Installers of small farm and roof solar plants bring six strings of panels down to one inverter. They need a weatherproof combiner box for the wall beside it. The box joins the strings into one DC output, fuses each string, leads surges to earth and lets one person cut off the output under load. String fuses are changed on site, without tools, with the output off. Strings stay live in daylight, so a finger must find no live metal when the lid is open.

We expect to sell 20,000 a year, some with other cable entries. The maker builds enclosures and switchgear. It has sheet-metal, moulding, machining, wiring and test shops, and buys castings, extrusions, rubber, springs, fasteners, plating and catalogue electrical devices.

| Need | Target or limit |
|---|---|
| Strings | 6, each up to 10 A short-circuit current |
| System voltage | 500 V DC |
| Output | 60 A over the temperature range |
| Surge protection | type 2, at least 30 kA |
| Live metal to earth or other pole | 7 mm clearance, 12 mm creepage |
| Weather | IP65, sunlight, -25 to 60 °C |
| Size with fixings and connectors, without cables | 330 wide, 440 high, 175 mm deep |
| Mass, wired | 4.0 kg |
| Lid | opens 120° or more, without tools |
| Hand force at each lid fastening | 20 to 50 N |
| Plugging or unplugging a string | 50 N |
| Lock | seal, or padlock with 3.5 mm shackle |
| Works cost | €100 |

Given interfaces: IEC 62852 string plugs; 10 x 38 mm fuse links; two 25 mm² output cables; one 16 mm² earth cable; 6 mm wall screws.

**Design reasoning**

**What six strings ask for**

A string fuse is rated at 1.5 times the short-circuit current: 1.5 x 10 = 15 A. Six strings give 60 A, and the wires that carry the sum are 25 mm².

I estimate 25 W of loss in fuses, breaker and contacts. Through 0.35 m² of wall at about 4 W/m²K the air inside rises 25 / (0.35 x 4) = 18 K in the shade. In that heat a 63 A output breaker would carry an estimated 54 A at 45 °C and 47 A at 70 °C outside, or about 50 A at 60 °C. The breaker must be rated 63 x 60 / 50 = 76 A or more, which means 80 A.

The wall fixings carry 40 N of weight plus a 50 N pull on a plug.

**One rail, two rows of plugs**

Catalogue devices on a 35 mm rail need no development, and the installer can replace them. Six fuse holders and a two-pole surge protector make eight modules of 18 mm. Breakers of 80 A usually take 27 mm a pole, so the row is 8 x 18 + 2 x 27 = 198 mm. With two 9 mm end stops it takes 216 mm, so the rail is 218 mm long.

| Choice | Taken | Alternative | Why it loses |
|---|---|---|---|
| Fusing | plus poles only | both poles | 14 modules, breaker and stops take 324 mm; a box at the width limit has about 265 mm inside. A second rail adds six holders and links to the cost |
| Plugs | two rows of six in the bottom wall | one row of twelve | at 22 mm pitch it fills 264 mm and leaves no room for the output cables |
| Shell | moulded plastic | 1 mm folded steel | 0.373 m² x 1 mm x 7.85 = 2.9 kg; plate, fuses, breaker and surge protector add 1.5 kg, already over 4 kg |
| Lid fastening | metal draw latches | screws; moulded snaps | screws need a tool; snaps creep under a constant seal load in the heat |

The bare box is 268 x 350 x 150 mm. The devices hang on a steel plate that is wired on the bench and then screwed into the base. The plate ends 53 mm above the bottom wall, which leaves room for a spanner on the connector nuts.

**Keeping rain out without holes**

A tongue on the base presses a 5 mm sponge cord in the lid's groove down to 3.1 mm, a 38% squeeze. The lid's rim lands on the base's flange, so the latches can't crush the cord further. Solid rubber wouldn't fit: the cord's section is 19.6 mm² and the groove leaves about 17 mm² around the tongue.

At 50 kPa over some 3.5 mm of cord, the seal pushes back with 1,192 x 3.5 x 0.05 = 209 N, or 52 N at each of two hinges and two latches. Braces on the base take this into its side walls. The lid's raised face stiffens it between fastenings 230 mm apart.

All screw bosses are blind. The wall lugs sit outside the sealed space, and a lip covers the top joint.

**A latch that stays shut**

A sprung wire loop pulls on the lid, and a lever on the base draws it down. Shut, the loop's eye lies 18° past the line from hook to rivet, so the loop's own pull holds the lever against its stop. I estimate 105 N of pull, twice the seal's share.

**Sixty amps at a finger's distance**

Each pole is collected in a brass bar, 12 x 16 mm. At the main way, its weakest section, about 44 mm² remains, so 60 A averages 1.4 A/mm². Copper would conduct better than needed, and brass drills and taps faster.

A 16 mm pedestal sets the creepage to the earthed plate. A hood covers the bar. Its small mouths are under 8 mm wide, and the 13.5 mm main mouth opens only on the side where its wire enters.

**Materials and processes at 20,000 a year**

| Piece | Material | Process | What it asks of the shape |
|---|---|---|---|
| Base, lid | PC-ABS V0, UV-stabilised | injection moulding with slides | 2.5 mm walls, draft, cored lugs |
| Gasket | silicone sponge | compression moulding | one even section |
| Hinge pins | stainless 304 | cold heading, knurling | head under two diameters |
| Latch levers, wall lugs | stainless 304 | progressive die | inner bend radius of one thickness |
| Latch loops | stainless spring steel 301 | wire forming | one bend radius |
| Mounting plate | galvanised DX51D | progressive die | forms clear of the edges |
| Busbars, earth bar | brass C360, tinned | sawn, drilled, tapped | stock section |
| Bar carriers, covers | PBT-GF30 V0 | injection moulding | even walls; slides for mouths |

The base is moulded without entries, and its 16 holes are milled. One mould then serves every entry version. The bottom wall is 3.5 mm thick, which makes it (3.5/2.5)³ = 2.7 times as stiff against the plugs' push as the other walls.

**Bought in**

Rail, end stops, fuse holders and links, breaker, surge protector, panel connectors, glands, membrane vent, seals, nuts, rivets, screws and wire are catalogue items.

**Order of assembly**

1. Start the terminal screws in each busbar, cover it and snap in its carrier.
2. Press the nuts into the plate; screw on rail, earth bar and covered busbars.
3. Snap on the devices, clamp the end stops and wire the panel.
4. Screw the panel into the base; fit connectors, glands and vent; connect the string wires.
5. Rivet on the levers.
6. Press the gasket into the lid, set the lid on and drive the hinge pins.
7. Spring in the loops, screw on the wall lugs and test continuity and insulation.

**Check against the brief**

The model that follows still has levers without a catch. That change and the points not yet shown, given in the verdicts below, hold up its release.

| Target | Verdict |
|---|---|
| Six strings of 10 A | Not shown in the heat: 15 A links suit 1.5 x 10 A, but whether six side by side still carry 10 A each at 78 °C inside, plus the sun's heat, has to be checked on their maker's curve |
| 500 V DC | Met: the lowest rating is the breaker's 550 V |
| 60 A over the range | Not shown: if it derates as a 63 A breaker does, the 80 A breaker carries 80 x 50 / 63 = 63 A at 60 °C outside; its own derating at 60 + 18 = 78 °C inside, plus the sun's heat, has to be worked out |
| Surge 30 kA | Met: device rated 40 kA |
| Output cut off under load | Met: the two-pole breaker is rated for 550 V DC and 6 kA, against 500 V and 60 A |
| 7 mm clearance, 12 mm creepage | Met at the busbars: 16 mm to the plate; the bars lie 11 mm apart, and over 20 mm along the surfaces of their hoods; wired ends to be tested |
| No live metal in reach | Met at the bars by geometry: open mouths under 8 mm, against a 12 mm test finger; to be tested on the wired box |
| IP65, sunlight, temperature | To be tested |
| Size | Met: 316 x 390 x 156.5 mm |
| Mass | Not shown: 3.5 kg plus about 0.3 kg of wire. That counts an estimated 0.4 kg for the breaker, which is still to be weighed; 4.0 - 3.8 = 0.2 kg is left |
| Lid opening | Met: 201°, where it touches a flat wall |
| Fuses and lid without tools | Met: carriers tilt and levers lift by hand |
| Hand force 20 to 50 N | Missed: an estimated 8 to 10 N. Each lever needs a snap catch on the base, unloaded while shut so that it doesn't creep, that adds about 26 N at the lever's end, midway between 20 - 8 = 12 N and 50 - 10 = 40 N; its force has to be tested both ways, new and worn |
| Plug force 50 N | To be tested |
| Seal or padlock | Seal met: 5 mm hole through 6 mm of plastic. Padlock to be tested: a 3.5 mm shackle has 1.5 mm of play, but its bow and body must also clear the lid's edge |
| Given interfaces | Met: M12 panel connectors, 10 x 38 holders, M20 and M16 glands, 6.6 mm wall holes |
| €100 | Not costed, which has to be done before release; served by one base mould, catalogue devices, stock brass and single-pole fusing |

Weak spots, all still open:

- **Hot output.** At 60 °C outside the breaker's estimated 63 A is only 5% above the strings' 60 A. Its maker's derating curve must bear this out with the sun's heat added, or the breaker must be larger.
- **Light latch.** The loop pulls only 1.9 mm off the rivet, so the lever lifts at 105 x 1.9 / 26 = 8 N. The snap catch must hold it down; the lock has to stop meddling.
- **Seal corners.** As the plastic gives, the squeeze may fall to about 27% at the hinge-side corners. The spray test must look there; if they leak, the hinge side must be stiffened.
- **Single-pole fusing.** The minus poles have no fuses and there are no blocking diodes. Sites whose rules ask for either need another box. The buyer has to be asked whether that will do.

design.py (build123d, millimetres) builds the pieces and their assembly, and ends with product, the parts list, where each made piece names the folder of its shop programs. Its other words: bodies: what moves as one, the first standing still; joins: how the copies of a body hold; joints: a tree, each at 0 in the pose drawn; after: joints that move first; holds_by: the pair that keeps a setting, or hand, or load; lifts_off: kept on by its weight, or free to be pulled out; flexible: thin and springy; stops: copies that meet at the end of a range; followers: pushed along until they touch; order: each copy with the way it comes from, and how far; show: about six seconds of the product at work; stands: false if it is held, hung or bolted down; mounted: what a wall, door or bench holds; comes_out: pulls right out; pushed: stays until it is moved on; yearly: how many are made in a year; spec: the ratings, loads, sizes and flows of such a product; tools: tool points with their payload; harnesses: wires and cables with their ends, holds and runs, cut to length. Part 1 of 2:

FILE: design.py
"""Six-string PV combiner box, 550 V DC, 60 A, IP65.

Pieces are drawn in the box's own frame: x across, y up from its middle, z out from its back.
"""
from math import cos, radians, sin, tan

from build123d import *


# Enclosure; insets are counted from the flange's outline
WIDTH, HEIGHT, DEPTH = 268, 350, 150
CORNER, FACE_CORNER, TUB_CORNER = 10, 12, 14  # each less its inset
MIDDLE = 212  # above the connectors' tips
WALL, ENTRY_WALL, RIM, ROOT_R, PLAY = 2.5, 3.5, 2, 0.7, 0.3
DRAFT, RIB_DRAFT, CORE_DRAFT = 1.5, 1, 0.5
FLANGE_BACK, JOINT, FLANGE_FRONT = 108, 118, 130
TUB_INSET, FACE_INSET, EDGE_R, FLANGE_R = 6, 6.6, 4, 3
LIP_WIDTH, LIP_TOP, LIP_FRONT = 253, 178.5, 124
TAB_Y, TAB_LENGTH, TAB_OUT, TAB_T, TAB_R, TAB_ANGLE = -29.5, 68, 8.3, 3, 6, 30
LOCK, LOCK_D = (137.3, -55.5), 5
SEAL_INSET, CORD, SQUEEZE, TONGUE, GROOVE_DEPTH = 4.3, 5, 0.38, 2, 4.5
GROOVE_FLOOR = FLANGE_FRONT - WALL
BOSS_D, PILOT, PILOT_DEPTH, SPRUE_PAD = 8.6, 3.45, 12.5, 7

# Hinges and latches
STATIONS = (115, -115)
HINGE_X, KNUCKLE_R, KNUCKLE, HINGE_LENGTH = -140, 5, 20, 49
HINGE_RIB, RIB_FRONT, LID_SWING = 2.8, 134, 215
BRACE_Y, BRACE_T, BRACE_BACK = 8, 3.2, 6
PIN_HOLE, PIN_D, PIN_LENGTH, PIN_HEAD_D, PIN_HEAD_H = 3.5, 3.3, 48, 6, 1.2
KNURL_D, KNURL_LENGTH = 3.55, 12  # rolled up to 3.75 over its crests; drawn plain
HOOK_X, HOOK_T, HOOK_LENGTH = 132.5, 2.2, 21
LUG_X, LUG_BACK, LUG_FRONT = 143, 105.5, 124
LUG_R = 4  # the loop's ends swing round this corner, 0.8 clear
PIVOT, EYE, RIVET_D = (137.7, 112), (0.8, -8.5), 3  # the loop's eye lies 18 degrees past centre
LEVER_T, LEVER_REACH, LEVER_EAR, LEVER_SWING = 1.2, 5.5, 3.3, 105
LEVER_WIDTH = KNUCKLE + 2 * (PLAY + LEVER_T)
WEB_START, CHEEK_END, TAIL_START, TAIL, TAIL_WIDTH, TAIL_ANGLE = 6.8, 19, 21, 5, 17, 18
WIRE, LOOP_X, LOOP_WIDTH, LOOP_R, LOOP_END, LOOP_LEAN, PIVOT_PLAY = 2, 129.5, 29.5, 3, 8, 2, 0.2
LOOP_LEG = FLANGE_FRONT + WIRE / 2 - PIVOT[1] - EYE[1]
LOOP_CRANK, LOOP_SWING = PIVOT[0] + EYE[0] - LOOP_X, 325

# Entries in the bottom wall, as (x, z)
STRINGS, INPUT_X, INPUT_PITCH, FRONT_ROW = 6, -106, 27.5, 70
REAR_ROW, OUTPUT_X = 38, 90.5
PLUS_INPUTS = [(INPUT_X + i * INPUT_PITCH, FRONT_ROW) for i in range(STRINGS)]
MINUS_INPUTS = [(x, REAR_ROW) for x, _ in PLUS_INPUTS]
OUTPUTS, EARTH_ENTRY, VENT = [(OUTPUT_X, 84), (OUTPUT_X, 30)], (59, 57), (57, 22)  # staggered for a spanner
INPUT_HOLE, INPUT_FLAT, INPUT_R, INPUT_TAIL = 12.2, 5.4, 3.5, 22  # keyed M12 hole for IEC 62852 panel connectors
ROUND_HOLES = [(20.3, OUTPUTS), (16.3, [EARTH_ENTRY]), (12.3, [VENT])]  # IEC 62444 M20, M16, M12
GLAND_LENGTH = 27

# Wall lugs, splayed; the wall screws stand 15 clear of the flange, for a socket
FOOT_X, FOOT_TOP, FOOT_BOTTOM, FOOT_SPLAY, FOOT_SPAN, FOOT_WIDTH, FOOT_END = 109, 56, -147, 25, 44, 18, 7
FEET = [Location((s * FOOT_X, y, 0), 90 - s * (90 - splay))
        for s in (1, -1) for y, splay in ((FOOT_TOP, FOOT_SPLAY), (FOOT_BOTTOM, -FOOT_SPLAY))]
FOOT_T, FOOT_R, FOOT_STEP, FOOT_BEND, FOOT_ANGLE, FOOT_RIB = 2.5, 3, 4, 9, 45, 1.5
SCREW_HOLE, WALL_HOLE = 4.5, 6.6

# Mounting plate and rail
PLATE_WIDTH, PLATE_HEIGHT, PLATE_Y, PLATE_Z, PLATE_T, PLATE_FLANGE = 238, 260, 20, 15.5, 1, 8
DECK = PLATE_Z + PLATE_T
PLATE_SCREWS = [(x, PLATE_Y + y) for x in (-99, 99) for y in (-120, 120)]
PLATE_RESTS = [(-109, -20), (109, -20)]  # take the push that snaps a device on
PLATE_HOLE, THREAD, CLINCH_HOLE = 5.5, 4, 5.4
BRIDGE_L, BRIDGE_W, BRIDGE_H = 18, 4, 3
BRIDGES = [(-111, 15, 90), (-111, 95, 90), (-54, 142, 0)]  # x, y, angle
RAIL_WIDTH, RAIL_TROUGH, RAIL_H, RAIL_T, RAIL_R = 35, 27, 7.5, 1, 0.8  # IEC 60715 TH35-7.5
RAIL_X, RAIL_Y, RAIL_LENGTH, SLOT_L, SLOT_W, SLOT_PITCH = 7, -10, 218, 15, 5.3, 25
RAIL_SCREWS = [(RAIL_X + s * (RAIL_LENGTH // SLOT_PITCH - 1) * SLOT_PITCH / 2, RAIL_Y) for s in (-1, 1)]

# Modular devices to DIN 43880, from the rail's front face
MODULE, DEVICE_H, NOSE, SHOULDER, DEVICE_FRONT, TERMINAL_Z, STOP_W = 18, 90, 45, 44, 62, 14, 9
BREAKER_POLE = 27  # usual at 80 A
DEVICES_W = 8 * MODULE + 2 * BREAKER_POLE
POLES = [RAIL_X - DEVICES_W / 2 + (i + 0.5) * MODULE for i in range(8)]
FUSE_X, SURGE_X = POLES[:6], POLES[6:]
BREAKER_X = [RAIL_X + DEVICES_W / 2 - i * BREAKER_POLE for i in (1.5, 0.5)]
CARRIER_PIVOT, CARRIER_W, CARRIER_TILT, HANDLE_PIVOT, HANDLE_THROW = (-18, 60), 13.4, 65, (-4, 58), 70
LINK_D, LINK_L, LINK_AT = 10.3, 38, (-33.5, 35)  # IEC 60269-6 10x38

# Bars; their brass conducts as 50 mm2 of copper would
BAR_W, BAR_H, BAR_LENGTH, CLAMP_LENGTH = 12, 16, 80, 10
WAY_PITCH, WAY_X, MAIN_X, WAY_Z, WAY_D, MAIN_D, LEAD_IN = 9, -35, 32, 6.5, 5.2, 9, 0.5
CLAMP = {WAY_D: 5, MAIN_D: 8}  # each way's screw
COLLAR_HOLE = {WAY_D: 7.4, MAIN_D: 13.5}  # for the collars of DIN 46228-4 ferrules, 6 and 25 mm2
BAR_WAYS = [*[(WAY_X + i * WAY_PITCH, WAY_D) for i in range(STRINGS + 1)], (MAIN_X, MAIN_D)]
BARS = [Location((-44, 118, 0), 0), Location((41, 96, 0), 180)]  # plus, minus
BAR_Z, CELL_PITCH = 16, 26  # the height is the creepage to the plate
COVER_T, COVER_R, COVER_L, COVER_W, COVER_ROOF = 2, 0.8, BAR_LENGTH + 1.7, BAR_W + 1.7, BAR_Z + BAR_H + PLAY  # inside
SLEEVE, KEY_HOLE, WELL = {WAY_D: 3, MAIN_D: 8}, {WAY_D: 4, MAIN_D: 6}, 5.5
BARB, BARB_Z, BARB_L, BARB_H = 0.9, 4, 12, 3
EAR_X, EAR_END, PEG, PEG_D = 49, 55, (42.5, 5.5), 3
COVER_SCREWS = [tuple((bar * Pos(s * EAR_X, 0)).position)[:2] for bar in BARS for s in (-1, 1)]
EARTH_AT, EARTH_LENGTH, EARTH_PITCH, EARTH_FIXING, WASHER = (48, -102), 52, 11, 20, 0.5
EARTH_WAYS = [(-EARTH_PITCH, WAY_D), (0, MAIN_D), (EARTH_PITCH, WAY_D)]
EARTH_SCREWS = [(EARTH_AT[0] + s * EARTH_FIXING, EARTH_AT[1]) for s in (-1, 1)]
CLINCH_NUTS = RAIL_SCREWS + COVER_SCREWS + EARTH_SCREWS

CUT, STANDING = Mode.SUBTRACT, (Align.CENTER, Align.CENTER, Align.MIN)


def level(x, y, z0, z1):
    """The plane through (x, y, z0) that faces z1."""
    return Plane((x, y, z0), (1, 0, 0), (0, 0, z1 - z0))


def block(x, y, z0, z1, w, h, r, mode=Mode.ADD, draft=RIB_DRAFT):
    """A rounded block, w x h at z0, that narrows towards z1."""
    with BuildSketch(level(x, y, z0, z1)) as outline:
        RectangleRounded(w, h, r)
    extrude(outline.sketch, abs(z1 - z0), taper=draft, mode=mode)


def post(x, y, z0, z1, d, mode=Mode.ADD, draft=0):
    with BuildSketch(level(x, y, z0, z1)) as outline:
        Circle(d / 2)
    extrude(outline.sketch, abs(z1 - z0), taper=draft, mode=mode)


def tier(inset, z0, z1, mode=Mode.ADD, corner=CORNER):
    """One step of the enclosure's outline."""
    block(0, 0, z0, z1, WIDTH - 2 * inset, HEIGHT - 2 * inset, corner - inset, mode, DRAFT)


def edges_at(piece, z):
    return piece.edges().filter_by(Plane.XY).filter_by_position(Axis.Z, z - 0.01, z + 0.01)


def lug(section, length, draft=RIB_DRAFT, reach=DEPTH - JOINT):
    """An upright lug whose ends have draft both ways from the parting."""
    lean = reach * tan(radians(draft))
    with BuildPart() as piece:
        extrude(section, length / 2, both=True)
        with BuildSketch(Plane.YZ):
            Polygon((0, JOINT - reach), (length / 2 - lean, JOINT - reach), (length / 2, JOINT),
                    (length / 2 - lean, JOINT + reach), (0, JOINT + reach), align=None)
            mirror(about=Plane.YZ)
        extrude(amount=WIDTH, both=True, mode=Mode.INTERSECT)
    return piece.part


def cross_hole(x, z, d):
    with Locations((x, 0, z)):
        Cylinder(d / 2, HEIGHT, rotation=(90, 0, 0), mode=CUT)


def bent_section(plane, points, t, r):
    """The section of a sheet, t thick, bent at radius r along a middle line."""
    with BuildSketch(plane) as section:
        with BuildLine():
            FilletPolyline(*points, radius=r + t / 2)
        trace(line_width=t)
    return section.sketch


def entry(x, z):
    """A place on the outside of the bottom wall; its z points out of the box."""
    return Location((x, TUB_INSET - HEIGHT / 2 + (JOINT - z) * tan(radians(DRAFT)), z), (90 + DRAFT, 0, 0))


def make_base(entries=True):
    side, tongue_top = WIDTH / 2, GROOVE_FLOOR - CORD * (1 - SQUEEZE)
    root, stop = side - TUB_CORNER, PIVOT[0] + LEVER_REACH
    with BuildSketch(Plane.XZ) as knuckle:
        with Locations((HINGE_X, JOINT)):
            Circle(KNUCKLE_R)
            Rectangle(-HINGE_X - side + 1, TAB_T, align=(Align.MIN, Align.MAX))
    with BuildSketch(Plane.XZ) as nose:
        with BuildLine():
            back = LUG_X - (JOINT - LUG_BACK) * tan(radians(RIB_DRAFT))
            line = Polyline((side + 2.5, LUG_FRONT), (side + 2.4, LUG_FRONT + 1.5), (side + 0.8, LUG_FRONT + 1.5),
                            (side + 0.6, JOINT), (side - 1, JOINT), (side - 0.8, LUG_BACK), (back, LUG_BACK), (LUG_X, JOINT))
            TangentArc(line @ 0, line @ 1, tangent=(1, 0))
        make_face()
        fillet(vertices().group_by(Axis.Y)[0].sort_by(Axis.X)[-1], LUG_R)
    with BuildSketch(Plane.XZ) as brace:
        Polygon((root, BRACE_BACK), (side - 2.5, BRACE_BACK), (side + 0.3, JOINT - 1), (root, JOINT - 1), align=None)
        mirror(about=Plane.YZ)
        Polygon((HINGE_X - 4.5, JOINT - 1), (1 - side, LUG_BACK), (1 - side, JOINT - 1), align=None)
    with BuildPart() as cheeks:
        for s in (-1, 1):
            block(0, s * ((FOOT_WIDTH + FOOT_RIB) / 2 + PLAY), 0, -FOOT_RIB, 2 * FOOT_END, FOOT_RIB, 0.5)
    with BuildPart() as base:
        # rain lip, and the flange, hollow from behind
        block(0, LIP_TOP - 5, JOINT, LIP_FRONT, LIP_WIDTH, 10, RIM)
        fillet(edges_at(base, LIP_FRONT), 1.2)
        block(0, 0, LIP_FRONT, JOINT, WIDTH, 2 * (LIP_TOP - WALL), 1, CUT)
        block(0, LIP_TOP - 5, JOINT, FLANGE_BACK, LIP_WIDTH, 10, RIM)
        tier(0, JOINT, FLANGE_BACK)
        tier(RIM, FLANGE_BACK, JOINT - WALL, CUT)
        block(0, LIP_TOP - 5 - WALL, FLANGE_BACK, JOINT - WALL, LIP_WIDTH - 2 * WALL, 10, 1, CUT)
        # tub and sealing tongue
        tier(TUB_INSET, JOINT, 0, corner=TUB_CORNER)
        fillet(edges_at(base, 0), EDGE_R)
        tier(SEAL_INSET - TONGUE / 2, JOINT, tongue_top)
        tier(SEAL_INSET + TONGUE / 2, tongue_top, JOINT, CUT)
        fillet(edges_at(base, tongue_top).filter_by_position(Axis.Y, -HEIGHT, HEIGHT / 2), ROOT_R)
        # hinge knuckles and latch lugs
        for y in STATIONS:
            with Locations((0, y)):
                add([lug(knuckle.sketch, KNUCKLE), lug(nose.sketch, KNUCKLE)])
            # braces that carry the gasket's load into the walls, the shut lever's stop, and coring
            with Locations((0, y - BRACE_Y), (0, y + BRACE_Y)):
                add(lug(brace.sketch, BRACE_T, CORE_DRAFT, JOINT))
            block((root + stop) / 2, y, JOINT, PIVOT[1] - CHEEK_END, stop - root, HOOK_T, 0.8, draft=CORE_DRAFT)
            for cell in (y - 4.2, y + 4.2):
                block(PIVOT[0], cell, LUG_BACK, JOINT - RIM, 6, 5.6, 0.8, CUT)
                block(PIVOT[0] + 0.6, cell, JOINT - RIM, LUG_FRONT - 3, 4, 4.6, 0.5, CUT)
        cross_hole(HINGE_X, JOINT, PIN_HOLE)
        cross_hole(*PIVOT, RIVET_D + PIVOT_PLAY)
        # inside; the bottom wall is thicker for the plugs' push
        inset, extra = TUB_INSET + WALL, ENTRY_WALL - WALL
        block(0, extra / 2, JOINT, WALL, WIDTH - 2 * inset, HEIGHT - 2 * inset - extra, TUB_CORNER - inset, CUT, DRAFT)
        fillet(edges_at(base, WALL), EDGE_R - WALL)
        # lock eye, thin and flared, so that a padlock's bow passes
        block(side + (TAB_OUT - TAB_T) / 2, LOCK[1], JOINT, JOINT - TAB_T, TAB_OUT + TAB_T, 12, TAB_T)
        post(*LOCK, JOINT - TAB_T, JOINT, LOCK_D + 1, CUT, 9)
        # blind bosses for the plate
        for x, y in PLATE_SCREWS + PLATE_RESTS:
            post(x, y, WALL, PLATE_Z, BOSS_D, draft=CORE_DRAFT)
            post(x, y, PLATE_Z, RIM, PILOT, CUT, CORE_DRAFT)
        # blind bosses for the wall lugs, and ribs that keep these from turning
        for x, y, _ in [foot.position for foot in FEET]:
            post(x, y, WALL, PILOT_DEPTH + RIM, BOSS_D, draft=CORE_DRAFT)
            post(x, y, 0, PILOT_DEPTH, PILOT, CUT, CORE_DRAFT)
        with Locations(FEET):
            add(cheeks.part)
        fillet(edges_at(base, WALL).filter_by(lambda edge: edge.is_closed), ROOT_R)
        post(0, 0, 0, -FOOT_RIB, SPRUE_PAD, draft=DRAFT)  # the sprue is cut off here
        if entries:
            with BuildSketch(*[entry(*at) for at in PLUS_INPUTS + MINUS_INPUTS]):
                Circle(INPUT_HOLE / 2)
                split(bisect_by=Plane.YZ.offset(INPUT_FLAT), keep=Keep.BOTTOM)
                fillet(vertices(), INPUT_R)
            for d, places in ROUND_HOLES:
                with BuildSketch(*[entry(*at) for at in places]):
                    Circle(d / 2)
            extrude(amount=2 * ENTRY_WALL, both=True, mode=CUT)
    return base.part


def make_lid():
    side = WIDTH / 2
    inner_rib, outer_rib = (KNUCKLE + HINGE_RIB) / 2 + PLAY, (HINGE_LENGTH - HINGE_RIB) / 2
    with BuildSketch(Plane.XZ) as barrel:
        with Locations((HINGE_X, JOINT)):
            Circle(KNUCKLE_R)
            Rectangle(-HINGE_X - side + 1, WALL, align=Align.MIN)
    with BuildSketch(Plane.XZ) as rib:
        with Locations((HINGE_X, JOINT)):
            Circle(KNUCKLE_R)
        Polygon((HINGE_X, JOINT), (FACE_INSET + 1 - side, JOINT), (FACE_INSET + 1 - side, RIB_FRONT),
                (1.5 - side, RIB_FRONT), (HINGE_X - 0.8 * KNUCKLE_R, JOINT + 0.6 * KNUCKLE_R), align=None)
    with BuildPart() as tab:
        with BuildSketch(Location((side, TAB_Y, JOINT))):
            root = TAB_LENGTH / 2 + TAB_OUT * tan(radians(TAB_ANGLE))
            half = [(TAB_OUT, TAB_LENGTH / 2), (-0.4, root), (-0.4, root + TAB_R), (-TAB_T, root + TAB_R)]
            Polygon(*[(x, -y) for x, y in reversed(half)], *half, align=None)
            fillet(vertices().filter_by_position(Axis.Y, -root - 1, root + 1), TAB_R)
        extrude(amount=TAB_T)
        post(*LOCK, JOINT, JOINT + TAB_T, LOCK_D, CUT)
        fillet(edges_at(tab, JOINT + TAB_T), ROOT_R)
    with BuildPart() as hook:
        block(HOOK_X, 0, GROOVE_FLOOR, RIB_FRONT, HOOK_T, HOOK_LENGTH, 1)
        fillet(edges_at(hook, RIB_FRONT), ROOT_R)
    with BuildPart() as lid:
        # flange and raised face
        tier(0, JOINT, FLANGE_FRONT)
        fillet(edges_at(lid, FLANGE_FRONT), FLANGE_R)
        tier(FACE_INSET, FLANGE_FRONT, DEPTH, corner=FACE_CORNER)
        fillet(edges_at(lid, DEPTH), EDGE_R)
        fillet(lid.faces().filter_by(Plane.XY).sort_by(Axis.Z)[1].inner_wires()[0].edges(), ROOT_R)
        # ribbed hinge lugs and latch hooks
        for y in STATIONS:
            with Locations([(0, y + s * (inner_rib + outer_rib) / 2) for s in (-1, 1)]):
                add(lug(barrel.sketch, outer_rib - inner_rib))
            with Locations([(0, y + s * at) for s in (-1, 1) for at in (inner_rib, outer_rib)]):
                add(lug(rib.sketch, HINGE_RIB))
            with Locations((0, y)):
                add(hook.part)
        cross_hole(HINGE_X, JOINT, PIN_HOLE)
        # grip tab with the lock hole
        add(tab.part)
        # gasket groove and inside
        tier(RIM, JOINT, GROOVE_FLOOR, CUT)
        tier(2 * SEAL_INSET - RIM - 0.25, GROOVE_FLOOR, GROOVE_FLOOR - GROOVE_DEPTH)
        tier(FACE_INSET + WALL - PLAY, JOINT, DEPTH - WALL, CUT, FACE_CORNER)
        fillet(edges_at(lid, DEPTH - WALL), EDGE_R - WALL)
    return lid.part


def make_gasket():
    """An endless sponge cord, drawn free"""
    with BuildSketch() as run:
        RectangleRounded(WIDTH - 2 * SEAL_INSET, HEIGHT - 2 * SEAL_INSET, CORNER - SEAL_INSET)
    with BuildPart() as gasket:
        with BuildSketch(Plane(run.wire() @ 0, z_dir=run.wire() % 0)):
            Circle(CORD / 2)
        sweep(path=run.wire())
    return gasket.part


def make_hinge_pin():
    with BuildPart() as pin:
        post(0, 0, 0, PIN_HEAD_H, PIN_HEAD_D)
        fillet(edges_at(pin, PIN_HEAD_H), 0.5)
        post(0, 0, 0, -KNURL_LENGTH, KNURL_D)
        post(0, 0, 0, -PIN_LENGTH, PIN_D)
        chamfer(edges_at(pin, -PIN_LENGTH), 0.5)
    return pin.part


def make_latch_lever():
    """A channel about its pivot; shut, its web lies on the base's fin; open, the web's front edge meets the lug."""
    web, cheek = LEVER_REACH + LEVER_T / 2, (LEVER_WIDTH - LEVER_T) / 2
    channel = [(-LEVER_EAR, -cheek), (web, -cheek), (web, cheek), (-LEVER_EAR, cheek)]
    tip = (web + TAIL * sin(radians(TAIL_ANGLE)), -TAIL_START - TAIL * cos(radians(TAIL_ANGLE)))
    with BuildPart() as lever:
        extrude(bent_section(Plane.XY.offset(-CHEEK_END), channel, LEVER_T, LEVER_T), CHEEK_END - WEB_START, (0, 0, 1))
        extrude(bent_section(Plane.XZ, [(web, -CHEEK_END), (web, -TAIL_START), tip], LEVER_T, LEVER_T),
                TAIL_WIDTH / 2, both=True)
        with BuildSketch(Plane.XZ.offset(cheek), Plane.XZ.offset(-cheek)):
            SlotCenterPoint((0, -WEB_START), (0, 0), 2 * LEVER_EAR)
        extrude(amount=LEVER_T / 2, both=True)
        cross_hole(0, 0, RIVET_D + PIVOT_PLAY)
        cross_hole(*EYE, WIRE + PIVOT_PLAY)
    return lever.part


def make_latch_loop():
    """Drawn about its eyes, latched; it is made shorter, and takes up the give of lid and lug too"""
    y = LOOP_WIDTH / 2
    half = [(0, y - LOOP_END, 0), (0, y, 0), (LOOP_LEG * tan(radians(LOOP_LEAN)), y, LOOP_LEG), (-LOOP_CRANK, y, LOOP_LEG)]
    with BuildPart() as loop:
        with BuildLine():
            FilletPolyline(*half, *[(x, -y, z) for x, y, z in reversed(half)], radius=LOOP_R)
        with BuildSketch(Plane(half[0], z_dir=(0, 1, 0))):
            Circle(WIRE / 2)
        sweep()
    return loop.part


def make_wall_lug():
    """Stepped, so that its screw's head clears the wall"""
    low, high = FOOT_T / 2, FOOT_T / 2 + FOOT_STEP
    line = [(-FOOT_END, low), (FOOT_BEND, low), (FOOT_BEND + FOOT_STEP / tan(radians(FOOT_ANGLE)), high),
            (FOOT_SPAN + FOOT_END, high)]
    with BuildPart() as foot:
        extrude(bent_section(Plane.XZ, line, FOOT_T, FOOT_T), FOOT_WIDTH / 2, both=True)
        corners = foot.edges().filter_by(Axis.Z).group_by(Axis.X)
        fillet(corners[0] + corners[-1], FOOT_R)
        post(0, 0, 0, FOOT_T, SCREW_HOLE, CUT)
        post(FOOT_SPAN, 0, FOOT_STEP, FOOT_STEP + FOOT_T, WALL_HOLE, CUT)
    return foot.part


def make_mounting_plate():
    """Flanged sheet with tie bridges"""
    x, t = (PLATE_WIDTH - PLATE_T) / 2, PLATE_T
    line = [(-x, t - PLATE_FLANGE), (-x, t / 2), (x, t / 2), (x, t - PLATE_FLANGE)]
    arch = [(-BRIDGE_L / 2, 0), (BRIDGE_H - BRIDGE_L / 2, BRIDGE_H), (BRIDGE_L / 2 - BRIDGE_H, BRIDGE_H), (BRIDGE_L / 2, 0)]
    with BuildPart() as bridge:
        with BuildSketch(Plane.XZ):
            Polygon(*arch, *[(u, v + t) for u, v in reversed(arch)], align=None)
        extrude(amount=BRIDGE_W / 2, both=True)
    with BuildPart() as plate:
        extrude(bent_section(Plane.XZ.offset(-PLATE_Y), line, t, t), PLATE_HEIGHT / 2, both=True)
        with Locations([Location((x, y, 0), angle) for x, y, angle in BRIDGES]):
            Box(BRIDGE_L, BRIDGE_W, t, align=STANDING, mode=CUT)
            add(bridge.part)
        with Locations(CLINCH_NUTS):
            Hole(CLINCH_HOLE / 2)
        with Locations(PLATE_SCREWS):
            Hole(PLATE_HOLE / 2)
        with Locations([bar * Pos(*PEG) for bar in BARS]):
            Hole(PEG_D / 2 + PLAY)
    return plate.part


def make_busbar(length=BAR_LENGTH, ways=BAR_WAYS):
    with BuildPart() as bar:
        Box(length, BAR_W, BAR_H, align=STANDING)
        for x, d in ways:
            with Locations(Plane((x, -BAR_W / 2, WAY_Z), z_dir=(0, -1, 0))):
                CounterSinkHole(d / 2, d / 2 + LEAD_IN, counter_sink_angle=90)
            post(x, 0, BAR_H, WAY_Z, CLAMP[d], CUT)
    return bar.part


def make_earth_bar():
    with BuildPart() as bar:
        add(make_busbar(EARTH_LENGTH, EARTH_WAYS))
        with GridLocations(2 * EARTH_FIXING, 0, 2, 1):
            Hole(SCREW_HOLE / 2)
    return bar.part


def make_bar_carrier():
    """The pedestal that snaps into the hood and keeps the busbar off the plate"""
    width = COVER_W - 0.5
    with BuildPart() as carrier:
        for z in (0, BAR_Z):
            block(0, 0, BARB_Z, z, BAR_LENGTH, width, 1.5)
        with BuildSketch(Plane.YZ):
            Polygon((0, BARB_Z), (width / 2 + BARB, BARB_Z), (width / 2 - 0.1, BARB_Z + BARB_H), (0, BARB_Z + BARB_H), align=None)
            mirror(about=Plane.YZ)
        extrude(amount=BARB_L / 2, both=True)
        for i in (-1, 0, 1):
            block(i * CELL_PITCH, 0, 0, BAR_Z - COVER_T, CELL_PITCH - COVER_T, width - 2 * COVER_T, 1.5, CUT)
        fillet(edges_at(carrier, BAR_Z - COVER_T), 1)
    return carrier.part


def make_bar_cover():
    """The finger-safe hood that holds bar and carrier on the plate; its peg lets it go on one way only"""
    with BuildPart() as cover:
        block(0, 0, 0, COVER_ROOF + COVER_T, COVER_L + 2 * COVER_T, COVER_W + 2 * COVER_T, COVER_R + COVER_T)
        fillet(edges_at(cover, COVER_ROOF + COVER_T), 1.5)
        block(0, 0, 0, COVER_T, 2 * EAR_END, COVER_W + 2 * COVER_T, 3)
        post(*PEG, 0, -COVER_T, PEG_D, draft=5)
        for s in (-1, 1):
            post(s * EAR_X, 0, 0, COVER_T, SCREW_HOLE, CUT)
        # sleeves over the ferrules; the main way would admit a finger, so it opens on its wire's side only
        mouths = [(Plane((x, 0, BAR_Z + WAY_Z), z_dir=(0, s, 0)), COLLAR_HOLE[d] / 2, COVER_W / 2 + COVER_T + SLEEVE[d])
                  for x, d in BAR_WAYS for s in (-1, 1) if s < 0 or d == WAY_D]
        for plane, r, length in mouths:
            with Locations(plane):
                Cone(r + COVER_T, r + COVER_T - length * tan(radians(RIB_DRAFT)), length, align=STANDING)
        # wells that keep the screws captive; the main screw fits only its own
        for x, d in BAR_WAYS:
            post(x, 0, COVER_ROOF, COVER_ROOF + WELL + COVER_T, CLAMP[d] + 0.8 + 2 * COVER_T, draft=CORE_DRAFT)
        block(0, 0, 0, COVER_ROOF, COVER_L, COVER_W, COVER_R, CUT)
        for x, d in BAR_WAYS:
            post(x, 0, COVER_ROOF, COVER_ROOF + WELL, CLAMP[d] + 1, CUT, CORE_DRAFT)
            post(x, 0, COVER_ROOF + WELL, COVER_ROOF + WELL + COVER_T, KEY_HOLE[d], CUT)
        for plane, r, length in mouths:
            with Locations(plane):
                Cone(r, r + length * tan(radians(CORE_DRAFT)), length, align=STANDING, mode=CUT)
        # windows for the carrier's barbs
        with Locations((0, 0, BARB_Z + BARB_H / 2)):
            Box(BARB_L + 1, 2 * COVER_W, BARB_H + PLAY, mode=CUT)
    return cover.part


# Bought units, drawn from outside
def make_din_rail():
    web, low, high = (RAIL_TROUGH - RAIL_T) / 2, RAIL_T / 2, RAIL_H - RAIL_T / 2
    line = [(-RAIL_WIDTH / 2, high), (-web, high), (-web, low), (web, low), (web, high), (RAIL_WIDTH / 2, high)]
    with BuildPart() as rail:
        extrude(bent_section(Plane.YZ, line, RAIL_T, RAIL_R), RAIL_LENGTH / 2, both=True)
        with BuildSketch(), GridLocations(SLOT_PITCH, 0, RAIL_LENGTH // SLOT_PITCH, 1):
            SlotOverall(SLOT_L, SLOT_W)
        extrude(amount=RAIL_T, mode=CUT)
    return rail.part


def rail_device(width, outline):
    """A housing on an IEC 60715 foot."""
    # the fixed hook and the sprung catch are drawn alike
    y = RAIL_WIDTH / 2 + 0.1
    foot = [(-y, -5), (1.4 - y, -1.8), (1.4 - y, -1.1), (-y, -1.1), (-y, 0)]
    with BuildPart() as device:
        with BuildSketch(Plane.YZ):
            Polygon((0, outline[0][1]), *outline, *foot, (0, 0), align=None)
            mirror(about=Plane.YZ)
        extrude(amount=width / 2, both=True)
    return device.part


def modular_device(poles, lower_terminals, pitch=MODULE):
    y = DEVICE_H / 2
    with BuildPart() as device:
        add(rail_device(poles * pitch, [(-NOSE / 2, DEVICE_FRONT), (-NOSE / 2, SHOULDER), (-y, SHOULDER), (-y, -5)]))
        chamfer(device.edges().filter_by(Plane.YZ).filter_by_position(Axis.Z, 1, DEPTH), 0.4)
        for s, count in ((1, poles), (-1, lower_terminals)):
            with Locations((0, s * y, TERMINAL_Z)), GridLocations(pitch, 0, count, 1):
                Box(10, 12, 10, mode=CUT)
            with Locations((0, s * (y - 5), SHOULDER)), GridLocations(pitch, 0, count, 1):
                Cylinder(3.2, 8, mode=CUT)
                Box(5, 1, 11, mode=CUT)
                Box(1, 5, 11, mode=CUT)
    return device.part


def make_fuse_holder():
    with BuildPart() as holder:
        add(modular_device(1, 1))
        with BuildSketch(Plane.YZ):
            Polygon((-35.5, 20.5), (21, 20.5), (21, DEVICE_FRONT), (-21, DEVICE_FRONT), (-21, 42), (-35.5, 42), align=None)
        extrude(amount=CARRIER_W / 2 + 0.2, both=True, mode=CUT)
        with Locations((0, *CARRIER_PIVOT)):
            Cylinder(1.3, MODULE - 2, rotation=(0, 90, 0), mode=CUT)
            Box(MODULE - 2, 2.4, 2, align=STANDING, mode=CUT)
    return holder.part


def make_fuse_carrier():
    with BuildPart() as carrier:
        with BuildSketch(Plane.YZ):
            # the link's upper cap stands out of its pocket, for the fingers
            Polygon((-35, 28.5), (-8, 28.5), (-8, 52), (20.5, 58), (20.5, DEVICE_FRONT), (24, DEVICE_FRONT), (24, 66),
                    (17, 66), (14, DEVICE_FRONT), (-20, DEVICE_FRONT), (-20, 41.5), (-35, 41.5), align=None)
        extrude(amount=CARRIER_W / 2, both=True)
        with Locations((0, *CARRIER_PIVOT)):
            Cylinder(1.2, MODULE - 2.4, rotation=(0, 90, 0))
        with Locations((0, *LINK_AT)):
            Cylinder(LINK_D / 2 + 0.1, LINK_L, rotation=(-90, 0, 0), align=STANDING, mode=CUT)
    return carrier.part


def make_fuse_link():
    with BuildPart() as link:
        post(0, 0, 0, LINK_L, 10)
        post(0, 0, 0, 10, LINK_D)
        post(0, 0, LINK_L - 10, LINK_L, LINK_D)
    return link.part


def make_breaker():
    with BuildPart() as breaker:
        add(modular_device(2, 2, BREAKER_POLE))
        with Locations((0, *HANDLE_PIVOT)), GridLocations(BREAKER_POLE, 0, 2, 1):
            Cylinder(8.1, 10.2, rotation=(0, 90, 0), mode=CUT)
        with Locations((0, 15, DEVICE_FRONT)), GridLocations(BREAKER_POLE, 0, 2, 1):
            Box(7, 3, 2, mode=CUT)
    return breaker.part


def make_breaker_handle():
    """Drawn about its pivot, switched on."""
    with BuildPart() as handle:
        with Locations(Rot(-HANDLE_THROW / 2, 0, 0)):
            with GridLocations(BREAKER_POLE, 0, 2, 1):
                Cylinder(8, 10, rotation=(0, 90, 0))
                Box(10, 4, 14, align=STANDING)
            with Locations((0, 0, 15)):
                Box(2 * BREAKER_POLE - 2, 6, 6)
    return handle.part


def make_surge_protector():
    with BuildPart() as protector:
        add(modular_device(2, 1))
        with Locations((0, 0, SHOULDER)):
            Box(0.8, NOSE, DEVICE_FRONT, align=STANDING, mode=CUT)
        with Locations((0, 8, DEVICE_FRONT)), GridLocations(MODULE, 0, 2, 1):
            Box(10, 6, 2, mode=CUT)
    return protector.part


def make_end_stop():
    with BuildPart() as stop:
        add(rail_device(STOP_W, [(-12, 28), (-22, 14), (-22, -5)]))
        post(0, 0, 28, 24, 6, CUT)
        block(0, 0, 24, 22.5, 5, 1, 0.2, CUT, 0)
    return stop.part


def make_locknut(d, flats):
    with BuildPart() as nut:
        with BuildSketch():
            RegularPolygon(flats / 2, 6, major_radius=False, rotation=30)
            Circle(d / 2, mode=CUT)
        extrude(amount=5)
    return nut.part


def panel_thread(d, length):
    """The O-ring's groove in a shoulder, and the thread that passes the wall."""
    post(0, 0, 0, 1.15, d + 3.8, CUT)
    post(0, 0, 5, -length, d)


def connector_body(length):
    post(0, 0, 0, 5, 18.8)
    post(0, 0, 5, length, 15)
    panel_thread(12, 14)
    post(0, 0, 0, -INPUT_TAIL, 9)
    block(INPUT_FLAT + 0.9, 0, 0, -14, 2, 12, 0.1, CUT, 0)


def make_minus_connector():
    """IEC 62852 PV female, with its O-ring and barbed arms, for the male plug of a string's minus lead"""
    with BuildPart() as connector:
        connector_body(14)
        block(0, 0, 8, 14, 18.8, 6, 1, draft=0)
        post(0, 0, 14, 18.5, 9.2)
        post(0, 0, 14, 36.5, 8)
        post(0, 0, 36.5, 16, 4.1, CUT)
        with Locations((0, 0, 16.3)):
            Torus(4.25, 0.75)
        with BuildSketch(Plane.XZ):
            Polygon((6.7, 14), (7.9, 14), (7.9, 23.2), (8.4, 23.2), (7.6, 30), (6.7, 30), align=None)
            mirror(about=Plane.YZ)
        extrude(amount=1.8, both=True)
    return connector.part


def make_plus_connector():
    """IEC 62852 PV male, for the female plug of a string's plus lead."""
    with BuildPart() as connector:
        connector_body(18)
        post(0, 0, 18, 44, 12)
        block(0, 0, 35, 44, 17.6, 12, 1.5, draft=0)
        post(0, 0, 44, 39, 9.7, CUT)
        post(0, 0, 44, 21, 8.1, CUT)
        post(0, 0, 21, 30, 4)
        for s in (-1, 1):
            block(s * 7.1, 0, 35, 44, 1.8, 4, 0.3, CUT, 0)
    return connector.part


def make_gland(d, flats, cable):
    """IEC 62444, tightened on its cable"""
    with BuildPart() as gland:
        post(0, 0, 5, GLAND_LENGTH, flats - 2)
        fillet(edges_at(gland, GLAND_LENGTH), 4)
        with Locations((0, 0, 0), (0, 0, 11), (0, 0, 16)):
            add(make_locknut(d, flats))
        panel_thread(d, 10)
        Hole(cable / 2)
    return gland.part


def make_vent():
    """Membrane vent"""
    with BuildPart() as vent:
        add(make_locknut(12, 18))
        post(0, 0, 5, 8, 16)
        panel_thread(12, 10)
        post(0, 0, -10, 5, 6, CUT)
    return vent.part


def make_o_ring(bore):
    with BuildPart() as ring:
        Torus(bore / 2 + 0.75, 0.75)
    return ring.part


def make_pan_screw(d, length, head):
    with BuildPart() as screw:
        post(0, 0, 0, head, 8)
        fillet(edges_at(screw, head), 1.6)
        post(0, 0, 0, -length, d)
        with Locations((0, 0, head)):
            Box(4.4, 1, 4, mode=CUT)
            Box(1, 4.4, 4, mode=CUT)
    return screw.part


def make_clinch_nut():
    with BuildPart() as nut:
        post(0, 0, 0, 2, 7.9)
        post(0, 0, 0, -0.9, CLINCH_HOLE)
        Hole(THREAD / 2)
    return nut.part


def make_spring_washer():
    with BuildPart() as washer:
        post(0, 0, 0, WASHER, 9)
        Hole(4.3 / 2)
    return washer.part


def make_clamp_screw(d):
    with BuildPart() as screw:
        post(0, 0, 0, -CLAMP_LENGTH, d)
        chamfer(edges_at(screw, -CLAMP_LENGTH), 0.6)
        with BuildSketch():
            RegularPolygon(d / 4, 6, major_radius=False)
        extrude(amount=-d / 2, mode=CUT)
    return screw.part


def make_latch_rivet():
    with BuildPart() as rivet:
        post(0, 0, 0, -LEVER_WIDTH, RIVET_D)
        for z, top in ((0, 1.8), (-LEVER_WIDTH, -LEVER_WIDTH - 1.8)):
            post(0, 0, z, top, 5.2)
            fillet(edges_at(rivet, top), 1.7)
    return rivet.part

if __name__ == "__main__":
    box = Location((0, 0, MIDDLE), (90, 0, 0))
    deck = box * Pos(0, 0, DECK)
    rail = deck * Pos(0, RAIL_Y, RAIL_H)
    pivots = [box * Pos(PIVOT[0], y, PIVOT[1]) for y in STATIONS]
    pins = [box * Location((HINGE_X, y + s * HINGE_LENGTH / 2, JOINT), (-s * 90, 0, 0)) for y, s in zip(STATIONS, (1, -1))]
    feet = [box * foot * Rot(180, 0, 0) for foot in FEET]
    bars = [deck * bar for bar in BARS]
    ways = [(bar * Pos(x, 0, BAR_Z), d) for bar in bars for x, d in BAR_WAYS]
    ways += [(deck * Pos(*EARTH_AT) * Pos(x, 0), d) for x, d in EARTH_WAYS]
    clamps = {size: [at * Pos(0, 0, WAY_Z + d / 2 - 3 + CLAMP_LENGTH) for at, d in ways if d == size] for size in CLAMP}
    plus, minus, outputs, (earth, vent) = ([box * entry(*at) for at in row] for row in (PLUS_INPUTS, MINUS_INPUTS, OUTPUTS, (EARTH_ENTRY, VENT)))
    seal, nut = Pos(0, 0, 0.575), Pos(0, 0, -ENTRY_WALL - 5)
    tapping_screw, short_screw = make_pan_screw(4.2, 13, 3.5), make_pan_screw(THREAD, 6, 3.1)
    assembly = Compound(children=[
        box * make_base(),  # Base-1
        box * make_lid(),  # Lid-1
        box * Pos(0, 0, GROOVE_FLOOR - CORD / 2) * make_gasket(),  # Gasket-1
        *(pins * make_hinge_pin()),  # Hinge pin
        *(pivots * make_latch_lever()),  # Latch lever
        *([at * Pos(EYE[0], 0, EYE[1]) for at in pivots] * make_latch_loop()),  # Latch loop
        *([at * Location((0, LEVER_WIDTH / 2, 0), (-90, 0, 0)) for at in pivots] * make_latch_rivet()),  # Latch rivet
        *(feet * make_wall_lug()),  # Wall lug
        *([at * Pos(0, 0, FOOT_T) for at in feet] * tapping_screw),  # Lug screw
        box * Pos(0, 0, PLATE_Z) * make_mounting_plate(),  # Mounting plate-1
        *([box * Location((*at, PLATE_Z), (180, 0, 0)) for at in CLINCH_NUTS] * make_clinch_nut()),  # Clinch nut
        *([deck * Pos(*at) for at in PLATE_SCREWS] * tapping_screw),  # Plate screw
        deck * Pos(RAIL_X, RAIL_Y) * make_din_rail(),  # DIN rail-1
        *([deck * Pos(*at, RAIL_T) for at in RAIL_SCREWS] * short_screw),  # Rail screw
        *([rail * Pos(x, 0) for x in FUSE_X] * make_fuse_holder()),  # Fuse holder
        *([rail * Pos(x, 0) for x in FUSE_X] * make_fuse_carrier()),  # Fuse carrier
        *([rail * Location((x, *LINK_AT), (-90, 0, 0)) for x in FUSE_X] * make_fuse_link()),  # Fuse link
        rail * Pos(sum(SURGE_X) / 2, 0) * make_surge_protector(),  # Surge protector-1
        rail * Pos(sum(BREAKER_X) / 2, 0) * make_breaker(),  # Breaker-1
        rail * Pos(sum(BREAKER_X) / 2, *HANDLE_PIVOT) * make_breaker_handle(),  # Breaker handle-1
        *([rail * Pos(RAIL_X + s * (DEVICES_W + STOP_W) / 2, 0) for s in (-1, 1)] * make_end_stop()),  # End stop
        *(bars * make_bar_carrier()),  # Bar carrier
        *([at * Pos(0, 0, BAR_Z) for at in bars] * make_busbar()),  # Busbar
        *(bars * make_bar_cover()),  # Bar cover
        *([deck * Pos(*at, COVER_T) for at in COVER_SCREWS] * short_screw),  # Cover screw
        deck * Pos(*EARTH_AT) * make_earth_bar(),  # Earth bar-1
        *([deck * Pos(*at, BAR_H) for at in EARTH_SCREWS] * make_spring_washer()),  # Spring washer
        *([deck * Pos(*at, BAR_H + WASHER) for at in EARTH_SCREWS] * make_pan_screw(THREAD, 20, 3.1)),  # Earth screw
        *(clamps[WAY_D] * make_clamp_screw(CLAMP[WAY_D])),  # Clamp screw
        *(clamps[MAIN_D] * make_clamp_screw(CLAMP[MAIN_D])),  # Main screw
        *(plus * make_plus_connector()),  # Plus connector
        *(minus * make_minus_connector()),  # Minus connector
        vent * make_vent(),  # Vent-1
        *([at * seal for at in plus + minus + [vent]] * make_o_ring(12)),  # Seal M12
        *([at * nut for at in plus + minus + [vent]] * make_locknut(12, 17)),  # Locknut M12
        *(outputs * make_gland(20, 26, 8.8)),  # Output gland
        *([at * seal for at in outputs] * make_o_ring(20)),  # Seal M20
        *([at * nut for at in outputs] * make_locknut(20, 26)),  # Locknut M20
        earth * make_gland(16, 22, 7.4),  # Earth gland-1
        earth * seal * make_o_ring(16),  # Seal M16-1
        earth * nut * make_locknut(16, 22),  # Locknut M16-1
    ])


def point(x, y, z):
    """From the box's frame to the product's."""
    return [x, -z, y + MIDDLE]


def on_rail(x, y, z):
    return point(x, RAIL_Y + y, DECK + RAIL_H + z)


def copies(name, count, first=1):
    return [f"{name}-{n}" for n in range(first, first + count)]


def put(names, way, travel):
    return {"put": names, "from": way, "travel": travel}


UP, DOWN, FRONT, BACK, RIGHT = [0, 0, 1], [0, 0, -1], [0, -1, 0], [0, 1, 0], [1, 0, 0]
OUTWARD = [0, sin(radians(DRAFT)), -cos(radians(DRAFT))]
FUSES, LATCHES = range(1, STRINGS + 1), (1, 2)
LEVERS_UP, LOOPS_ASIDE = {f"latch {n}": LEVER_SWING for n in LATCHES}, {f"loop {n}": 140 for n in LATCHES}
UNLATCHED = {**LEVERS_UP, **LOOPS_ASIDE}
OPENED = {**UNLATCHED, "lid": 135}
FITTINGS = [*copies("Plus connector", STRINGS), *copies("Minus connector", STRINGS), "Vent-1", *copies("Output gland", 2), "Earth gland-1"]
SEALS = [*copies("Seal M12", 2 * STRINGS + 1), *copies("Seal M20", 2), "Seal M16-1"]
GREY, WHITE = "#c9cacd plastic", "#ecebe6 plastic"
HOLDER, BREAKER = "PV fuse holder 10x38 1000 V DC 32 A", "circuit breaker 2-pole 550 V DC 80 A 6 kA"


def threaded(name, d, grams, z0, z1, finish="black plastic"):
    thread = {"male": z1 < 0, "d": d, "pitch": 1.5, "from": [0, 0, z0], "to": [0, 0, z1]}
    return {"bought": name, "material": "PA6", "finish": finish, "grams": grams, "threads": [thread]}


def unit(name, grams, finish=WHITE):
    return {"bought": name, "material": "PA6 V0", "finish": finish, "grams": grams}


# Wiring
STRING_WIRE, SURGE_WIRE, MAIN_WIRE, EARTH_WIRE = "4 mm2 1000 V", "6 mm2 1000 V", "25 mm2 flex 1000 V", "16 mm2 flex"
# Each input is wired for its 15 A link, and the sum for 60 A. By IEC 62548 such a link takes a string of
# up to 10 A short-circuit current, so six strings give 60 A at most. The surge protector has its own disconnectors.
STRING_AMPS, AMPS, BUNDLE_Z = 15, 60, DECK + BRIDGE_H + 7.2
FERRULE_Z = WAY_Z - 0.7  # its screw presses it to the floor of the way
CUT_LENGTHS = {"input": [104, 102, 101, 101, 102, 105], "fused": [74, 74, 76, 79, 84, 89], "gather": [93, 98, 112, 52, 77, 102],
               "fork": 81, "trunk": [71, 80, 84, 36], "fan": [69, 78, 87, 96, 105, 114],
               "surge": [96, 59], "feed": [129, 213], "output": [145, 133], "earth": [54, 81]}
# The feeds run in an S and an arch, which give enough to draw a ferrule out of the breaker with all else fixed.
FEED_ROUTES = [[(-12, 96, 39), (-5, 78, 37), (13, 71, 31), (35, 71, 31), (54, 65, 36), (65.5, 48, 38)],
               [(9, 119, 39), (19, 136, 47), (47, 140, 58), (90.5, 128, 60), (102.5, 96, 52), (92.5, 48, 38)]]


def at_entry(place, out):
    return point(*(entry(*place) * Pos(0, 0, out)).position)


def crimp(copy, place):
    # the contact is crimped on the wire and clicked into the mounted housing
    return {"on": copy, "by": "lead", "at": at_entry(place, -INPUT_TAIL), "out": UP}


def terminal(copy, x, side):
    return {"on": copy, "by": "ferrule", "at": on_rail(x, side * (DEVICE_H / 2 - 6), TERMINAL_Z), "out": [0, 0, side]}


def bar_way(bar, way, side):
    x, y, _ = (BARS[bar] * Pos(BAR_WAYS[way][0], 0)).position
    return {"on": f"Busbar-{bar + 1}", "by": "ferrule", "at": point(x, y + side * BAR_W / 2, DECK + BAR_Z + FERRULE_Z), "out": [0, 0, side]}


def earth_way(way, side):
    at = point(EARTH_AT[0] + EARTH_WAYS[way][0], EARTH_AT[1] + side * BAR_W / 2, DECK + FERRULE_Z)
    return {"on": "Earth bar-1", "by": "ferrule", "at": at, "out": [0, 0, side]}


def lead(name, net, wire, amps, start, end, *route):
    on_panel = start["by"] == end["by"] == "ferrule"  # wired on the bench, before the panel goes in
    return {"name": name, "after": "End stop-2" if on_panel else "Locknut M20-1", "ends": {"a": start, "b": end},
            "runs": [["a", *route, "b"]], "wires": [[net, "a.1", "b.1", wire, amps]]}


def site_cable(name, net, wire, amps, start, length, gland, place):
    """The installer's cable, fitted on site and not supplied; listed as far as the mouth of its gland"""
    end = {"by": "open", "at": at_entry(place, GLAND_LENGTH + 2), "out": UP}
    return {**lead(name, net, wire, amps, start, end, length, "gland", 16),
            "holds": {"gland": {"by": gland, "at": at_entry(place, GLAND_LENGTH - 14), "along": DOWN}}}


harnesses = [{
    "name": "String negatives", "after": "Locknut M20-1",
    "ends": {**{f"in{n}": crimp(f"Minus connector-{n}", at) for n, at in zip(FUSES, MINUS_INPUTS)},
             **{f"bar{n}": bar_way(1, STRINGS - n, 1) for n in FUSES}},
    "holds": {"fork": {"at": point(-51, -105, 34), "along": [-0.97, 0, 0.24]},
              "tie0": {"at": point(-109, -55, 34), "along": [-0.1, 0.1, 0.99]},
              "tie4": {"at": point(-18, 142, BUNDLE_Z), "along": RIGHT},
              **{f"tie{n}": {"tie": "Mounting plate-1", "at": point(x, y, BUNDLE_Z), "along": UP if angle else RIGHT}
                 for n, (x, y, angle) in enumerate(BRIDGES, 1)}},
    "runs": [*[[f"in{n}", length, "fork" if n > 3 else "tie0"] for n, length in zip(FUSES, CUT_LENGTHS["gather"])],
             {"via": ["fork", CUT_LENGTHS["fork"], "tie0"], "cover": "spiral"},
             *[{"via": [f"tie{n}", length, f"tie{n + 1}"], "cover": "spiral"} for n, length in enumerate(CUT_LENGTHS["trunk"])],
             *[["tie4", length, f"bar{n}"] for n, length in zip(FUSES, CUT_LENGTHS["fan"])]],
    "wires": [["DC-", f"in{n}.1", f"bar{n}.1", f"{STRING_WIRE} black", STRING_AMPS] for n in FUSES]}]
for i, x in enumerate(FUSE_X):
    holder, red = f"Fuse holder-{i + 1}", f"{STRING_WIRE} red"
    harnesses += [
        lead(f"String {i + 1} positive", f"PV{i + 1}+", red, STRING_AMPS, crimp(f"Plus connector-{i + 1}", PLUS_INPUTS[i]),
             terminal(holder, x, -1), CUT_LENGTHS["input"][i]),
        lead(f"String {i + 1} fused", "DC+", red, STRING_AMPS, terminal(holder, x, 1), bar_way(0, i, -1), CUT_LENGTHS["fused"][i])]
for i, (pole, colour, side) in enumerate((("+", "red", -1), ("-", "black", 1))):
    harnesses += [
        lead(f"Breaker feed {pole}", f"DC{pole}", f"{MAIN_WIRE} {colour}", AMPS, bar_way(i, 7, side),
             terminal("Breaker-1", BREAKER_X[i], 1), CUT_LENGTHS["feed"][i], *[point(*at) for at in FEED_ROUTES[i]]),
        lead(f"Surge lead {pole}", f"DC{pole}", f"{SURGE_WIRE} {colour}", 0, bar_way(i, 6, -1),
             terminal("Surge protector-1", SURGE_X[i], 1), CUT_LENGTHS["surge"][i]),
        site_cable(f"Output {pole}", f"OUT{pole}", f"{MAIN_WIRE} {colour}", AMPS, terminal("Breaker-1", BREAKER_X[i], -1),
                   CUT_LENGTHS["output"][i], f"Output gland-{i + 1}", OUTPUTS[i])]
harnesses += [
    lead("Surge earth", "PE", f"{SURGE_WIRE} green-yellow", 0, terminal("Surge protector-1", sum(SURGE_X) / 2, -1),
         earth_way(2, 1), CUT_LENGTHS["earth"][0]),
    site_cable("Site earth", "PE", f"{EARTH_WIRE} green-yellow", 0, earth_way(1, -1), CUT_LENGTHS["earth"][1],
               "Earth gland-1", EARTH_ENTRY)]

product = {
    "name": "Six-string PV combiner box",
    "yearly": 20000,
    "pieces": {
        # base and lid are of a UV-stabilised outdoor grade
        "Base": {"folder": "base", "material": "PC-ABS V0", "finish": GREY},
        "Lid": {"folder": "lid", "material": "PC-ABS V0", "finish": GREY},
        "Gasket": {"folder": "gasket", "material": "foam", "finish": "black rubber"},  # closed-cell silicone sponge, 50 kPa at 40%
        "Hinge pin": {"folder": "hinge_pin", "material": "stainless steel 304", "finish": "stainless steel"},
        "Latch lever": {"folder": "latch_lever", "material": "stainless steel 304", "finish": "stainless steel"},
        "Latch loop": {"folder": "latch_loop", "material": "stainless spring steel 301", "finish": "stainless steel", "flexible": True},
        "Wall lug": {"folder": "wall_lug", "material": "stainless steel 304", "finish": "stainless steel"},
        "Mounting plate": {"folder": "mounting_plate", "material": "galvanised steel DX51D", "finish": "zinc steel"},
        "Busbar": {"folder": "busbar", "material": "brass C360", "finish": "tin"},
        "Earth bar": {"folder": "earth_bar", "material": "brass C360", "finish": "tin"},
        "Bar carrier": {"folder": "bar_carrier", "material": "PBT-GF30 V0", "finish": WHITE},
        "Bar cover": {"folder": "bar_cover", "material": "PBT-GF30 V0", "finish": WHITE},
        "DIN rail": {"bought": f"DIN rail TH35-7.5, slotted, {RAIL_LENGTH} long", "material": "galvanised steel DX51D", "finish": "zinc steel", "grams": 74},
        "Fuse holder": unit(HOLDER, 54),
        "Fuse carrier": unit(HOLDER, 8),
        "Fuse link": {"bought": "fuse link 10x38 gPV 1000 V DC 15 A", "material": "ceramic", "finish": "white ceramic", "grams": 8},
        "Breaker": unit(BREAKER, 400),
        "Breaker handle": unit(BREAKER, 5, "#1f5fc4 plastic"),
        "Surge protector": unit("surge protective device type 2, 2-pole 600 V DC 40 kA", 210, "#b9bcc0 plastic"),
        "End stop": unit("DIN rail end clamp", 9, "grey plastic"),
        "Plus connector": threaded("PV panel connector male M12 1000 V 30 A, with crimp contact", 12, 9, 0, -14),
        "Minus connector": threaded("PV panel connector female M12 1000 V 30 A, with crimp contact", 12, 9, 0, -14),
        "Output gland": threaded("cable gland M20x1.5 IP68", 20, 11, 0, -10),
        "Earth gland": threaded("cable gland M16x1.5 IP68", 16, 7, 0, -10),
        "Vent": threaded("membrane vent plug M12x1.5 IP68", 12, 3, 0, -10),
        "Locknut M12": threaded("nylon locknut M12x1.5", 12, 1, 0, 5),
        "Locknut M16": threaded("nylon locknut M16x1.5", 16, 1.5, 0, 5),
        "Locknut M20": threaded("nylon locknut M20x1.5", 20, 2, 0, 5),
        **{f"Seal M{d}": {"bought": f"ORING {d}x1.5", "material": "rubber EPDM"} for d in (12, 16, 20)},
        # semi-tubular, so that setting it doesn't swell it in the lug
        "Latch rivet": {"bought": f"RIVET {RIVET_D}x{LEVER_WIDTH:g}", "material": "stainless steel 304", "finish": "stainless steel"},
        "Lug screw": {"bought": "TAPPING 4.2x13", "material": "stainless steel 304", "finish": "stainless steel"},
        "Plate screw": {"bought": "TAPPING 4.2x13", "material": "stainless steel 304", "finish": "stainless steel"},
        "Clinch nut": {"bought": "CLINCH M4"},
        "Rail screw": {"bought": "ISO7045 M4x6"},
        "Cover screw": {"bought": "ISO7045 M4x6"},
        "Earth screw": {"bought": "ISO7045 M4x20"},
        "Spring washer": {"bought": "DIN137 M4"},
        "Clamp screw": {"bought": "ISO4026 M5x10", "finish": "zinc steel"},
        "Main screw": {"bought": "ISO4026 M8x10", "finish": "zinc steel"},
    },
    "bodies": {
        "box": ["Base-1"],
        "lid": ["Lid-1", "Gasket-1", *copies("Hinge pin", 2)],
        **{f"lever {n}": [f"Latch lever-{n}"] for n in LATCHES},
        **{f"loop {n}": [f"Latch loop-{n}"] for n in LATCHES},
        **{f"carrier {n}": [f"Fuse carrier-{n}"] for n in FUSES},
        **{f"link {n}": [f"Fuse link-{n}"] for n in FUSES},
        "handle": ["Breaker handle-1"],
    },
    "joins": [
        ["Gasket-1", "Lid-1", "press"],
        *[[pin, "Lid-1", "press"] for pin in copies("Hinge pin", 2)],
        *[[nut, "Mounting plate-1", "press"] for nut in copies("Clinch nut", len(CLINCH_NUTS))],
        *[[device, "DIN rail-1", "snap"] for device in [*copies("Fuse holder", STRINGS), "Surge protector-1", "Breaker-1"]],
        *[[f"Bar carrier-{n}", f"Bar cover-{n}", "snap"] for n in (1, 2)],
        *[[stop, "DIN rail-1", "clamp"] for stop in copies("End stop", 2)],
    ],
